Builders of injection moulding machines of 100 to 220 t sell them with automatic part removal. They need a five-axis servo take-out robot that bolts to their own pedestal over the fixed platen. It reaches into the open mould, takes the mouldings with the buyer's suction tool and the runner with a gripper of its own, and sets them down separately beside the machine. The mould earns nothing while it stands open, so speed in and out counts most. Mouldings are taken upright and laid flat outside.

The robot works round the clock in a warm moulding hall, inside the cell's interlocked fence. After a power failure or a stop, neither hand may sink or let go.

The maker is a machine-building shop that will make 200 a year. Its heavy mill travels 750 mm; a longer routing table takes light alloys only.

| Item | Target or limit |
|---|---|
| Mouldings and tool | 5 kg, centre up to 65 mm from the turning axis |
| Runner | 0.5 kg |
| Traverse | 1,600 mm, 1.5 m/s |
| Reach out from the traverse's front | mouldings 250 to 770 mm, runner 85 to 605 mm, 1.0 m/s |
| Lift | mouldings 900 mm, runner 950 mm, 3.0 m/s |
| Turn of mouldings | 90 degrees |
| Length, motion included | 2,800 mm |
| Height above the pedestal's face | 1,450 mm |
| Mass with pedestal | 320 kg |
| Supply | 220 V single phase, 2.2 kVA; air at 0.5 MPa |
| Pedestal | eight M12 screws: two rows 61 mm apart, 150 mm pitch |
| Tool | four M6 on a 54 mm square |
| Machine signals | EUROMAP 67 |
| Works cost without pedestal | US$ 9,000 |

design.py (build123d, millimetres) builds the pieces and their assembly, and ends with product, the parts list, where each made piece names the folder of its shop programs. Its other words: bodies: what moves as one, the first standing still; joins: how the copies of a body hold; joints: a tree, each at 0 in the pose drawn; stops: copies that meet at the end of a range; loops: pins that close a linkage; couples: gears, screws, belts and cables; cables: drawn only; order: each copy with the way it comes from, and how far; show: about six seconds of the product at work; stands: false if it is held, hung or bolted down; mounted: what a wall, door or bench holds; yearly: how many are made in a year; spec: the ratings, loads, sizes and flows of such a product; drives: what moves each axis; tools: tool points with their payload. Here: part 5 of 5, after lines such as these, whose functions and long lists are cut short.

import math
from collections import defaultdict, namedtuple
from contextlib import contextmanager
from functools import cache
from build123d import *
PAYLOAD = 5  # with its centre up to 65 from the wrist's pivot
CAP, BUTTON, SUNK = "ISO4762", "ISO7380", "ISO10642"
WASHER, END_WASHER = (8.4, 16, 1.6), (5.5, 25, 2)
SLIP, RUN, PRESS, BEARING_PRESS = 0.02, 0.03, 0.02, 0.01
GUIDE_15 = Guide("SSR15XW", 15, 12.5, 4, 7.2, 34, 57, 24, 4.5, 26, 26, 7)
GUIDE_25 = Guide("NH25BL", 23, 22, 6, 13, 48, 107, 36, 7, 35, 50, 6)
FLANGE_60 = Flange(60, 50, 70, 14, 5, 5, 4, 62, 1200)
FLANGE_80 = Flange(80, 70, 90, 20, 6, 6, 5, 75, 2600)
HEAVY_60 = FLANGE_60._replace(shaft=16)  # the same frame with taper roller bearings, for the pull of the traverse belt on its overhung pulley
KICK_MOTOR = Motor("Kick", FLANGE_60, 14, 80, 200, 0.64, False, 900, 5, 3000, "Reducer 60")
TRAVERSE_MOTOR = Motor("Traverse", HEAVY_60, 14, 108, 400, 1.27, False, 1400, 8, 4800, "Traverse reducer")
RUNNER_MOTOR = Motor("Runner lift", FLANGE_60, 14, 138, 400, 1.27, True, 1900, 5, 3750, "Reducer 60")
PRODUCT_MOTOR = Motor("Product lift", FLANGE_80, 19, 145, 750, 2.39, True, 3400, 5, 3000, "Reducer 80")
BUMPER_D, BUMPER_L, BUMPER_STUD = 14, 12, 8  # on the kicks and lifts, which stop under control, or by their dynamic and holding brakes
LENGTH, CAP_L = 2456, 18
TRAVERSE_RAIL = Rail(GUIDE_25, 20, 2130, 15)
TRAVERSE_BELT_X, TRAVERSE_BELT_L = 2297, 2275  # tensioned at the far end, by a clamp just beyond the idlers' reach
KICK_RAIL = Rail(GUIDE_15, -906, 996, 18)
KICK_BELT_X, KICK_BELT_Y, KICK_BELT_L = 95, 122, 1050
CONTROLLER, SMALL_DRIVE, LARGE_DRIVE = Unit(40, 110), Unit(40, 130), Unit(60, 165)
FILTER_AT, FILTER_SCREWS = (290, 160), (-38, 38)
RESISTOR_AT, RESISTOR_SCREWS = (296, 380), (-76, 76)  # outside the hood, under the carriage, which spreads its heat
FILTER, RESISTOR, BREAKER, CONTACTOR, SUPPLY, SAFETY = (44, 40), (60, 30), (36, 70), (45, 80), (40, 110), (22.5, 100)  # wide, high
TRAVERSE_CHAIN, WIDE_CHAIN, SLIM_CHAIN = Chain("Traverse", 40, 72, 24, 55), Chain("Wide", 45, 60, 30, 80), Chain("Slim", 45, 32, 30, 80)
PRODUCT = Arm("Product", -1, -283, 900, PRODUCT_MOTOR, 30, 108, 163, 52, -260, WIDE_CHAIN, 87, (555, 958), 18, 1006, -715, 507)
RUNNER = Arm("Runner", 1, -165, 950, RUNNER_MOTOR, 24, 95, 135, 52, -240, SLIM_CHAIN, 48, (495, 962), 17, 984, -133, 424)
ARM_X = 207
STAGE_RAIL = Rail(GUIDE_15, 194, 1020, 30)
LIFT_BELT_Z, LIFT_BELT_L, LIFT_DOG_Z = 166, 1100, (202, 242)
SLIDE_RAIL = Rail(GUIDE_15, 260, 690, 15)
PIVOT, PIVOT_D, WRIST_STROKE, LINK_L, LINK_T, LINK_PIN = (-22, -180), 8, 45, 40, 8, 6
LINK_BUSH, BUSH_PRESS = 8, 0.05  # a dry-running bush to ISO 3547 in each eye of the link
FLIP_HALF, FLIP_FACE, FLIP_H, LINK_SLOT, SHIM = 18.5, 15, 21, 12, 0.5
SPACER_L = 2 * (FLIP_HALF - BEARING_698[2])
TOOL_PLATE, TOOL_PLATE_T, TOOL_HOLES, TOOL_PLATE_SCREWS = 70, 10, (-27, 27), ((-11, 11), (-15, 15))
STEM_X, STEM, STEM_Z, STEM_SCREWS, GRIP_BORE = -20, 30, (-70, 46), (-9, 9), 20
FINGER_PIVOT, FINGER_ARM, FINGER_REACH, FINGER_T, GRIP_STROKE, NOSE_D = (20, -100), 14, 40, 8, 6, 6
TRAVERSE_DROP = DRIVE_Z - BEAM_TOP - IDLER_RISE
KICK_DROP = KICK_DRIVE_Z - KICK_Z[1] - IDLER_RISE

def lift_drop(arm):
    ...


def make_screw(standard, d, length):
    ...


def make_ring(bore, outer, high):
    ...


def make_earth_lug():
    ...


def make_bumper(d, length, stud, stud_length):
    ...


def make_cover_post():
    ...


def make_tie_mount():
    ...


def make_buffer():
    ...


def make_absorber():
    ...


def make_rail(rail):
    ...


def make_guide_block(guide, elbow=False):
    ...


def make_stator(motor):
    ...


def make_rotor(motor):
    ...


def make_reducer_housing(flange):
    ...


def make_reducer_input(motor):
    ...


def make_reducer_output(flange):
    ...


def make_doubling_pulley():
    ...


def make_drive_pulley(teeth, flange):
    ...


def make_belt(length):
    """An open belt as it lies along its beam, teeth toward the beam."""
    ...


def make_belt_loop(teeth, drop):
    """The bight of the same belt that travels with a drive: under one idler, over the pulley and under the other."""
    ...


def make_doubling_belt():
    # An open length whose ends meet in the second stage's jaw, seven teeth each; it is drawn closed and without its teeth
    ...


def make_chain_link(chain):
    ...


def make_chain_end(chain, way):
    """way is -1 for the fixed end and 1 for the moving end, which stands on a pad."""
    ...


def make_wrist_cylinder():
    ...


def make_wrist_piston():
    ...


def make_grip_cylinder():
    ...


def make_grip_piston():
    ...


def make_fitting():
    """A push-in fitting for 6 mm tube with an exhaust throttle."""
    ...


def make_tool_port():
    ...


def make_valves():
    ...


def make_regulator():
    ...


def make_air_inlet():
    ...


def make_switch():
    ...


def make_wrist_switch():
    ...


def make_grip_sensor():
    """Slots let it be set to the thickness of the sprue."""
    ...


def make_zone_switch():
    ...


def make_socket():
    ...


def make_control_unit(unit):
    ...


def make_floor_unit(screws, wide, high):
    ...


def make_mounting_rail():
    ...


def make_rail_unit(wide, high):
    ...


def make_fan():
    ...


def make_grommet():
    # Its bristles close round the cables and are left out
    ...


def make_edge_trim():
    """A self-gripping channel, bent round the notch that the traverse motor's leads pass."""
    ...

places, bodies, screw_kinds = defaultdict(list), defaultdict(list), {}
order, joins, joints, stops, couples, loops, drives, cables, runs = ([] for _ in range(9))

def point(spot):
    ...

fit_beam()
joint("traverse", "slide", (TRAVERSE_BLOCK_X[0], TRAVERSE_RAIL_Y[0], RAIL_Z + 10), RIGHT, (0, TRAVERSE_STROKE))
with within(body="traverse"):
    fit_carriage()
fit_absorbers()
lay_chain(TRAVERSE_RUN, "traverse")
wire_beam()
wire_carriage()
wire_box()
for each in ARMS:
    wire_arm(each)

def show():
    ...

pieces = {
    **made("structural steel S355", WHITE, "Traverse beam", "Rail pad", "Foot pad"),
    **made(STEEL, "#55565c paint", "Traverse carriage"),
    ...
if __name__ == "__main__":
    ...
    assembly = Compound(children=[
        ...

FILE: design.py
        *[at * make_ring(LINK_PIN + RUN, LINK_BUSH + BUSH_PRESS, LINK_T) for at in places["Link bush"]],  # Link bush
        *[at * make_ring(PIVOT_D, 11, SHIM) for at in places["Shim"]],  # Shim
        *[at * make_earth_lug() for at in places["Earth lug"]],  # Earth lug
        *[at * make_ring(PIVOT_D, 11, SPACER_L) for at in places["Bearing spacer"]],  # Bearing spacer
        *[at * make_ring(*END_WASHER) for at in places["Shaft end washer"]],  # Shaft end washer
        *[at * make_bumper(BUMPER_D, BUMPER_L, 6, BUMPER_STUD) for at in places["Bumper"]],  # Bumper
        *[at * make_bumper(10, 5, 4, 6) for at in places["Spacing bumper"]],  # Spacing bumper
        *[at * make_cover_post() for at in places["Cover post"]],  # Cover post
        *[at * make_tie_mount() for at in places["Tie mount"]],  # Tie mount
        *[at * make_buffer() for at in places["Buffer"]],  # Buffer
        *[at * make_absorber() for at in places["Shock absorber"]],  # Shock absorber
        *[at * make_rail(TRAVERSE_RAIL) for at in places["Traverse rail"]],  # Traverse rail
        *[at * make_guide_block(GUIDE_25, elbow=True) for at in places["Guide block 25"]],  # Guide block 25
        *[at * make_rail(KICK_RAIL) for at in places["Kick rail"]],  # Kick rail
        *[at * make_rail(STAGE_RAIL) for at in places["Stage rail"]],  # Stage rail
        *[at * make_rail(SLIDE_RAIL) for at in places["Slide rail"]],  # Slide rail
        *[at * make_guide_block(GUIDE_15) for at in places["Guide block 15"]],  # Guide block 15
        *[at * make_guide_block(GUIDE_15, elbow=True) for at in places["Slide block"]],  # Slide block
        *[at * make_reducer_housing(HEAVY_60) for at in places["Traverse reducer housing"]],  # Traverse reducer housing
        *[at * make_reducer_input(TRAVERSE_MOTOR) for at in places["Traverse reducer input"]],  # Traverse reducer input
        *[at * make_reducer_output(HEAVY_60) for at in places["Traverse reducer output"]],  # Traverse reducer output
        *[at * make_reducer_housing(FLANGE_60) for at in places["Reducer 60 housing"]],  # Reducer 60 housing
        *[at * make_reducer_input(KICK_MOTOR) for at in places["Reducer 60 input"]],  # Reducer 60 input
        *[at * make_reducer_output(FLANGE_60) for at in places["Reducer 60 output"]],  # Reducer 60 output
        *[at * make_reducer_housing(FLANGE_80) for at in places["Reducer 80 housing"]],  # Reducer 80 housing
        *[at * make_reducer_input(PRODUCT_MOTOR) for at in places["Reducer 80 input"]],  # Reducer 80 input
        *[at * make_reducer_output(FLANGE_80) for at in places["Reducer 80 output"]],  # Reducer 80 output
        *[at * make_stator(TRAVERSE_MOTOR) for at in places["Traverse motor"]],  # Traverse motor
        *[at * make_rotor(TRAVERSE_MOTOR) for at in places["Traverse rotor"]],  # Traverse rotor
        *[at * make_stator(KICK_MOTOR) for at in places["Kick motor"]],  # Kick motor
        *[at * make_rotor(KICK_MOTOR) for at in places["Kick rotor"]],  # Kick rotor
        *[at * make_stator(PRODUCT_MOTOR) for at in places["Product lift motor"]],  # Product lift motor
        *[at * make_rotor(PRODUCT_MOTOR) for at in places["Product lift rotor"]],  # Product lift rotor
        *[at * make_stator(RUNNER_MOTOR) for at in places["Runner lift motor"]],  # Runner lift motor
        *[at * make_rotor(RUNNER_MOTOR) for at in places["Runner lift rotor"]],  # Runner lift rotor
        *[at * make_drive_pulley(20, FLANGE_60) for at in places["Pulley 20T bore 14"]],  # Pulley 20T bore 14
        *[at * make_drive_pulley(24, FLANGE_60) for at in places["Pulley 24T bore 14"]],  # Pulley 24T bore 14
        *[at * make_drive_pulley(30, HEAVY_60) for at in places["Pulley 30T bore 16"]],  # Pulley 30T bore 16
        *[at * make_drive_pulley(30, FLANGE_80) for at in places["Pulley 30T bore 20"]],  # Pulley 30T bore 20
        *[at * make_belt(TRAVERSE_BELT_L) for at in places["Traverse belt"]],  # Traverse belt
        *[at * make_belt_loop(30, TRAVERSE_DROP) for at in places["Traverse belt bight"]],  # Traverse belt bight
        *[at * make_belt(KICK_BELT_L) for at in places["Kick belt"]],  # Kick belt
        *[at * make_belt_loop(20, KICK_DROP) for at in places["Kick belt bight"]],  # Kick belt bight
        *[at * make_belt(LIFT_BELT_L) for at in places["Lift belt"]],  # Lift belt
        *[at * make_belt_loop(PRODUCT.teeth, lift_drop(PRODUCT)) for at in places["Product lift belt bight"]],  # Product lift belt bight
        *[at * make_belt_loop(RUNNER.teeth, lift_drop(RUNNER)) for at in places["Runner lift belt bight"]],  # Runner lift belt bight
        *[at * make_doubling_pulley() for at in places["Doubling pulley"]],  # Doubling pulley
        *[at * make_doubling_belt() for at in places["Doubling belt"]],  # Doubling belt
        *[at * make_chain_link(TRAVERSE_CHAIN) for at in places["Traverse chain link"]],  # Traverse chain link
        *[at * make_chain_end(TRAVERSE_CHAIN, -1) for at in places["Traverse chain fixed end"]],  # Traverse chain fixed end
        *[at * make_chain_end(TRAVERSE_CHAIN, 1) for at in places["Traverse chain moving end"]],  # Traverse chain moving end
        *[at * make_chain_link(WIDE_CHAIN) for at in places["Wide chain link"]],  # Wide chain link
        *[at * make_chain_end(WIDE_CHAIN, -1) for at in places["Wide chain fixed end"]],  # Wide chain fixed end
        *[at * make_chain_end(WIDE_CHAIN, 1) for at in places["Wide chain moving end"]],  # Wide chain moving end
        *[at * make_chain_link(SLIM_CHAIN) for at in places["Slim chain link"]],  # Slim chain link
        *[at * make_chain_end(SLIM_CHAIN, -1) for at in places["Slim chain fixed end"]],  # Slim chain fixed end
        *[at * make_chain_end(SLIM_CHAIN, 1) for at in places["Slim chain moving end"]],  # Slim chain moving end
        *[at * make_wrist_cylinder() for at in places["Wrist cylinder"]],  # Wrist cylinder
        *[at * make_wrist_piston() for at in places["Wrist piston"]],  # Wrist piston
        *[at * make_grip_cylinder() for at in places["Gripper cylinder"]],  # Gripper cylinder
        *[at * make_grip_piston() for at in places["Gripper piston"]],  # Gripper piston
        *[at * make_fitting() for at in places["Air fitting"]],  # Air fitting
        *[at * make_tool_port() for at in places["Vacuum port"]],  # Vacuum port
        *[at * make_air_inlet() for at in places["Air inlet"]],  # Air inlet
        *[at * make_regulator() for at in places["Filter regulator"]],  # Filter regulator
        *[at * make_valves() for at in places["Product valves"]],  # Product valves
        *[at * make_valves() for at in places["Runner valves"]],  # Runner valves
        *[at * make_switch() for at in places["Proximity switch"]],  # Proximity switch
        *[at * make_wrist_switch() for at in places["Wrist switch"]],  # Wrist switch
        *[at * make_grip_sensor() for at in places["Grip sensor"]],  # Grip sensor
        *[at * make_zone_switch() for at in places["Zone switch"]],  # Zone switch
        *[at * make_socket() for at in places["Mains socket"]],  # Mains socket
        *[at * make_socket() for at in places["Signal socket"]],  # Signal socket
        *[at * make_socket() for at in places["Pendant socket"]],  # Pendant socket
        *[at * make_socket() for at in places["Fence socket"]],  # Fence socket
        *[at * make_control_unit(CONTROLLER) for at in places["Controller"]],  # Controller
        *[at * make_control_unit(SMALL_DRIVE) for at in places["Servo drive 200 W"]],  # Servo drive 200 W
        *[at * make_control_unit(SMALL_DRIVE) for at in places["Servo drive 400 W"]],  # Servo drive 400 W
        *[at * make_control_unit(LARGE_DRIVE) for at in places["Servo drive 750 W"]],  # Servo drive 750 W
        *[at * make_floor_unit(FILTER_SCREWS, *FILTER) for at in places["Line filter"]],  # Line filter
        *[at * make_floor_unit(RESISTOR_SCREWS, *RESISTOR) for at in places["Braking resistor"]],  # Braking resistor
        *[at * make_mounting_rail() for at in places["Mounting rail"]],  # Mounting rail
        *[at * make_rail_unit(*BREAKER) for at in places["Breaker"]],  # Breaker
        *[at * make_rail_unit(*CONTACTOR) for at in places["Contactor"]],  # Contactor
        *[at * make_rail_unit(*SUPPLY) for at in places["Power supply"]],  # Power supply
        *[at * make_rail_unit(*SAFETY) for at in places["Safety relay"]],  # Safety relay
        *[at * make_fan() for at in places["Fan"]],  # Fan
        *[at * make_grommet() for at in places["Grommet"]],  # Grommet
        *[at * make_edge_trim() for at in places["Edge trim"]],  # Edge trim
        *[at * make_screw(BUTTON, 3, 6) for at in places["Button screw M3x6"]],  # Button screw M3x6
        *[at * make_screw(BUTTON, 3, 8) for at in places["Button screw M3x8"]],  # Button screw M3x8
        *[at * make_screw(BUTTON, 4, 6) for at in places["Button screw M4x6"]],  # Button screw M4x6
        *[at * make_screw(BUTTON, 4, 8) for at in places["Button screw M4x8"]],  # Button screw M4x8
        *[at * make_screw(BUTTON, 4, 10) for at in places["Button screw M4x10"]],  # Button screw M4x10
        *[at * make_screw(BUTTON, 4, 16) for at in places["Button screw M4x16"]],  # Button screw M4x16
        *[at * make_screw(BUTTON, 5, 8) for at in places["Button screw M5x8"]],  # Button screw M5x8
        *[at * make_screw(BUTTON, 5, 10) for at in places["Button screw M5x10"]],  # Button screw M5x10
        *[at * make_screw(BUTTON, 5, 12) for at in places["Button screw M5x12"]],  # Button screw M5x12
        *[at * make_screw(BUTTON, 5, 16) for at in places["Button screw M5x16"]],  # Button screw M5x16
        *[at * make_screw(BUTTON, 8, 40) for at in places["Button screw M8x40"]],  # Button screw M8x40
        *[at * make_screw(BUTTON, 8, 50) for at in places["Button screw M8x50"]],  # Button screw M8x50
        *[at * make_screw(CAP, 3, 20) for at in places["Cap screw M3x20"]],  # Cap screw M3x20
        *[at * make_screw(CAP, 3, 50) for at in places["Cap screw M3x50"]],  # Cap screw M3x50
        *[at * make_screw(CAP, 4, 10) for at in places["Cap screw M4x10"]],  # Cap screw M4x10
        *[at * make_screw(CAP, 4, 12) for at in places["Cap screw M4x12"]],  # Cap screw M4x12
        *[at * make_screw(CAP, 4, 14) for at in places["Cap screw M4x14"]],  # Cap screw M4x14
        *[at * make_screw(CAP, 4, 16) for at in places["Cap screw M4x16"]],  # Cap screw M4x16
        *[at * make_screw(CAP, 4, 20) for at in places["Cap screw M4x20"]],  # Cap screw M4x20
        *[at * make_screw(CAP, 4, 25) for at in places["Cap screw M4x25"]],  # Cap screw M4x25
        *[at * make_screw(CAP, 4, 35) for at in places["Cap screw M4x35"]],  # Cap screw M4x35
        *[at * make_screw(CAP, 4, 45) for at in places["Cap screw M4x45"]],  # Cap screw M4x45
        *[at * make_screw(CAP, 4, 60) for at in places["Cap screw M4x60"]],  # Cap screw M4x60
        *[at * make_screw(CAP, 4, 70) for at in places["Cap screw M4x70"]],  # Cap screw M4x70
        *[at * make_screw(CAP, 5, 12) for at in places["Cap screw M5x12"]],  # Cap screw M5x12
        *[at * make_screw(CAP, 5, 20) for at in places["Cap screw M5x20"]],  # Cap screw M5x20
        *[at * make_screw(CAP, 5, 25) for at in places["Cap screw M5x25"]],  # Cap screw M5x25
        *[at * make_screw(CAP, 5, 30) for at in places["Cap screw M5x30"]],  # Cap screw M5x30
        *[at * make_screw(CAP, 5, 35) for at in places["Cap screw M5x35"]],  # Cap screw M5x35
        *[at * make_screw(CAP, 6, 16) for at in places["Cap screw M6x16"]],  # Cap screw M6x16
        *[at * make_screw(CAP, 6, 20) for at in places["Cap screw M6x20"]],  # Cap screw M6x20
        *[at * make_screw(CAP, 6, 25) for at in places["Cap screw M6x25"]],  # Cap screw M6x25
        *[at * make_screw(CAP, 6, 35) for at in places["Cap screw M6x35"]],  # Cap screw M6x35
        *[at * make_screw(CAP, 6, 40) for at in places["Cap screw M6x40"]],  # Cap screw M6x40
        *[at * make_screw(CAP, 6, 50) for at in places["Cap screw M6x50"]],  # Cap screw M6x50
        *[at * make_screw(CAP, 8, 50) for at in places["Cap screw M8x50"]],  # Cap screw M8x50
        *[at * make_screw(CAP, 10, 30) for at in places["Cap screw M10x30"]],  # Cap screw M10x30
        *[at * make_screw(SUNK, 6, 16) for at in places["Countersunk screw M6x16"]],  # Countersunk screw M6x16
        *[at * make_screw(SUNK, 6, 20) for at in places["Countersunk screw M6x20"]],  # Countersunk screw M6x20
        *[at * make_screw(SUNK, 8, 30) for at in places["Countersunk screw M8x30"]],  # Countersunk screw M8x30
    ])

product = {
    "name": "Five-servo injection moulding take-out robot",
    "yearly": 200,
    "pieces": pieces,
    "bodies": dict(bodies),
    "joins": joins,
    "joints": joints,
    "stops": stops,
    "couples": couples,
    "loops": loops,
    "drives": drives,
    "tools": [{"on": "Tool plate-1", "at": point((ARM_X, PRODUCT.y + PIVOT[0] - FLIP_FACE - TOOL_PLATE_T, PIVOT[1])), "payload_kg": PAYLOAD},
              {"on": "Jaw housing-1", "at": point((ARM_X + STEM_X, RUNNER.y, FINGER_PIVOT[1] - FINGER_REACH)), "payload_kg": 0.5}],
    # Mains, 220 V 10 A single phase with earth: mains socket, traverse chain, 16 A breaker, line filter, contactor, the five servo drives in a row.
    # Earth: from the socket to a lug on the beam and, through the traverse chain, to one on the chassis; from a second there to the hood; to each motor by a core of its lead.
    # 24 V 5 A: the power supply, fed ahead of the contactor, feeds the interface board through its fuse; the board feeds the controller, safety relay, fan and switches.
    # Traverse motor 400 W: drive 400 W; its power and encoder leads leave the hood by the notch in the right wall.
    # Kick motors 200 W, lift motors 750 W and 400 W: one drive each; power and encoder leads run along the kick tray and through that arm's kick chain.
    # Braking: red jumpers join the five drives' DC links, and the 750 W drive's chopper feeds the resistor, 3.8 kW at 390 V; a cycle returns about 70 W. Its thermal switch lies in the contactor's coil circuit.
    # Lift brakes, 24 V 0.4 A each: the board's brake plug, that drive's brake relay, two cores of the motor's power lead.
    # Stop: two channels run through the pendant's button, the machine's button, its gate and the fence's door to the safety relay. Two more contacts of the pendant's button go to the machine's socket.
    # When a channel opens, the relay's instant contact takes the valves' supply away, so that they keep their state, and the controller brakes all axes.
    # After 0.5 s one delayed contact drops the contactor and the lift brakes, and the other, wired straight to the drives by the orange lead and jumpers, their safe torque off. Unpowered, each drive shorts its motor.
    # Nothing restarts until the pendant's reset button is pressed, and only if the contactor's mirror contact has closed.
    # Mould area free: force-guided relays on the board, worked straight by both arm-up switches or by the drop zone's switch. The controller's permit to close lies in series, and it reads every relay back.
    # Moulding machine, EUROMAP 67: signal socket, the board's machine and guard plugs; mould open and shut, ejector back and forward come in, the permits to close, eject and retract go out.
    # Its two channels: the machine's button on ZA1-ZC1 and ZA2-ZC2, its gate on ZA3-ZC3 and ZA4-ZC4, the pendant's button on A1-C1 and A2-C2.
    # Valves, vacuum switch, arm-up switch, wrist switches and grip sensor: the board's plug for that arm, by the grey lead to the valve manifold.
    # Zone switches, which allow an arm down only over the mould or outside the machine: the board's zone plug. Pendant's data: the green lead to the controller. Pressure switch: the board's air plug.
    # Each plug on the interface board is keyed to fit its own socket only.
    # Air, 0.5 MPa: inlet, traverse chain, filter regulator, kick chains, valve manifolds, lift chains, cylinders and vacuum port.
    "cables": cables,
    "order": order,
    "show": show(),
    "stands": False,
    "mounted": ["Traverse beam-1"],
    "spec": {"grams": 286000, "size": [LENGTH, None, None], "volts": 220, "watts": 2200},
}
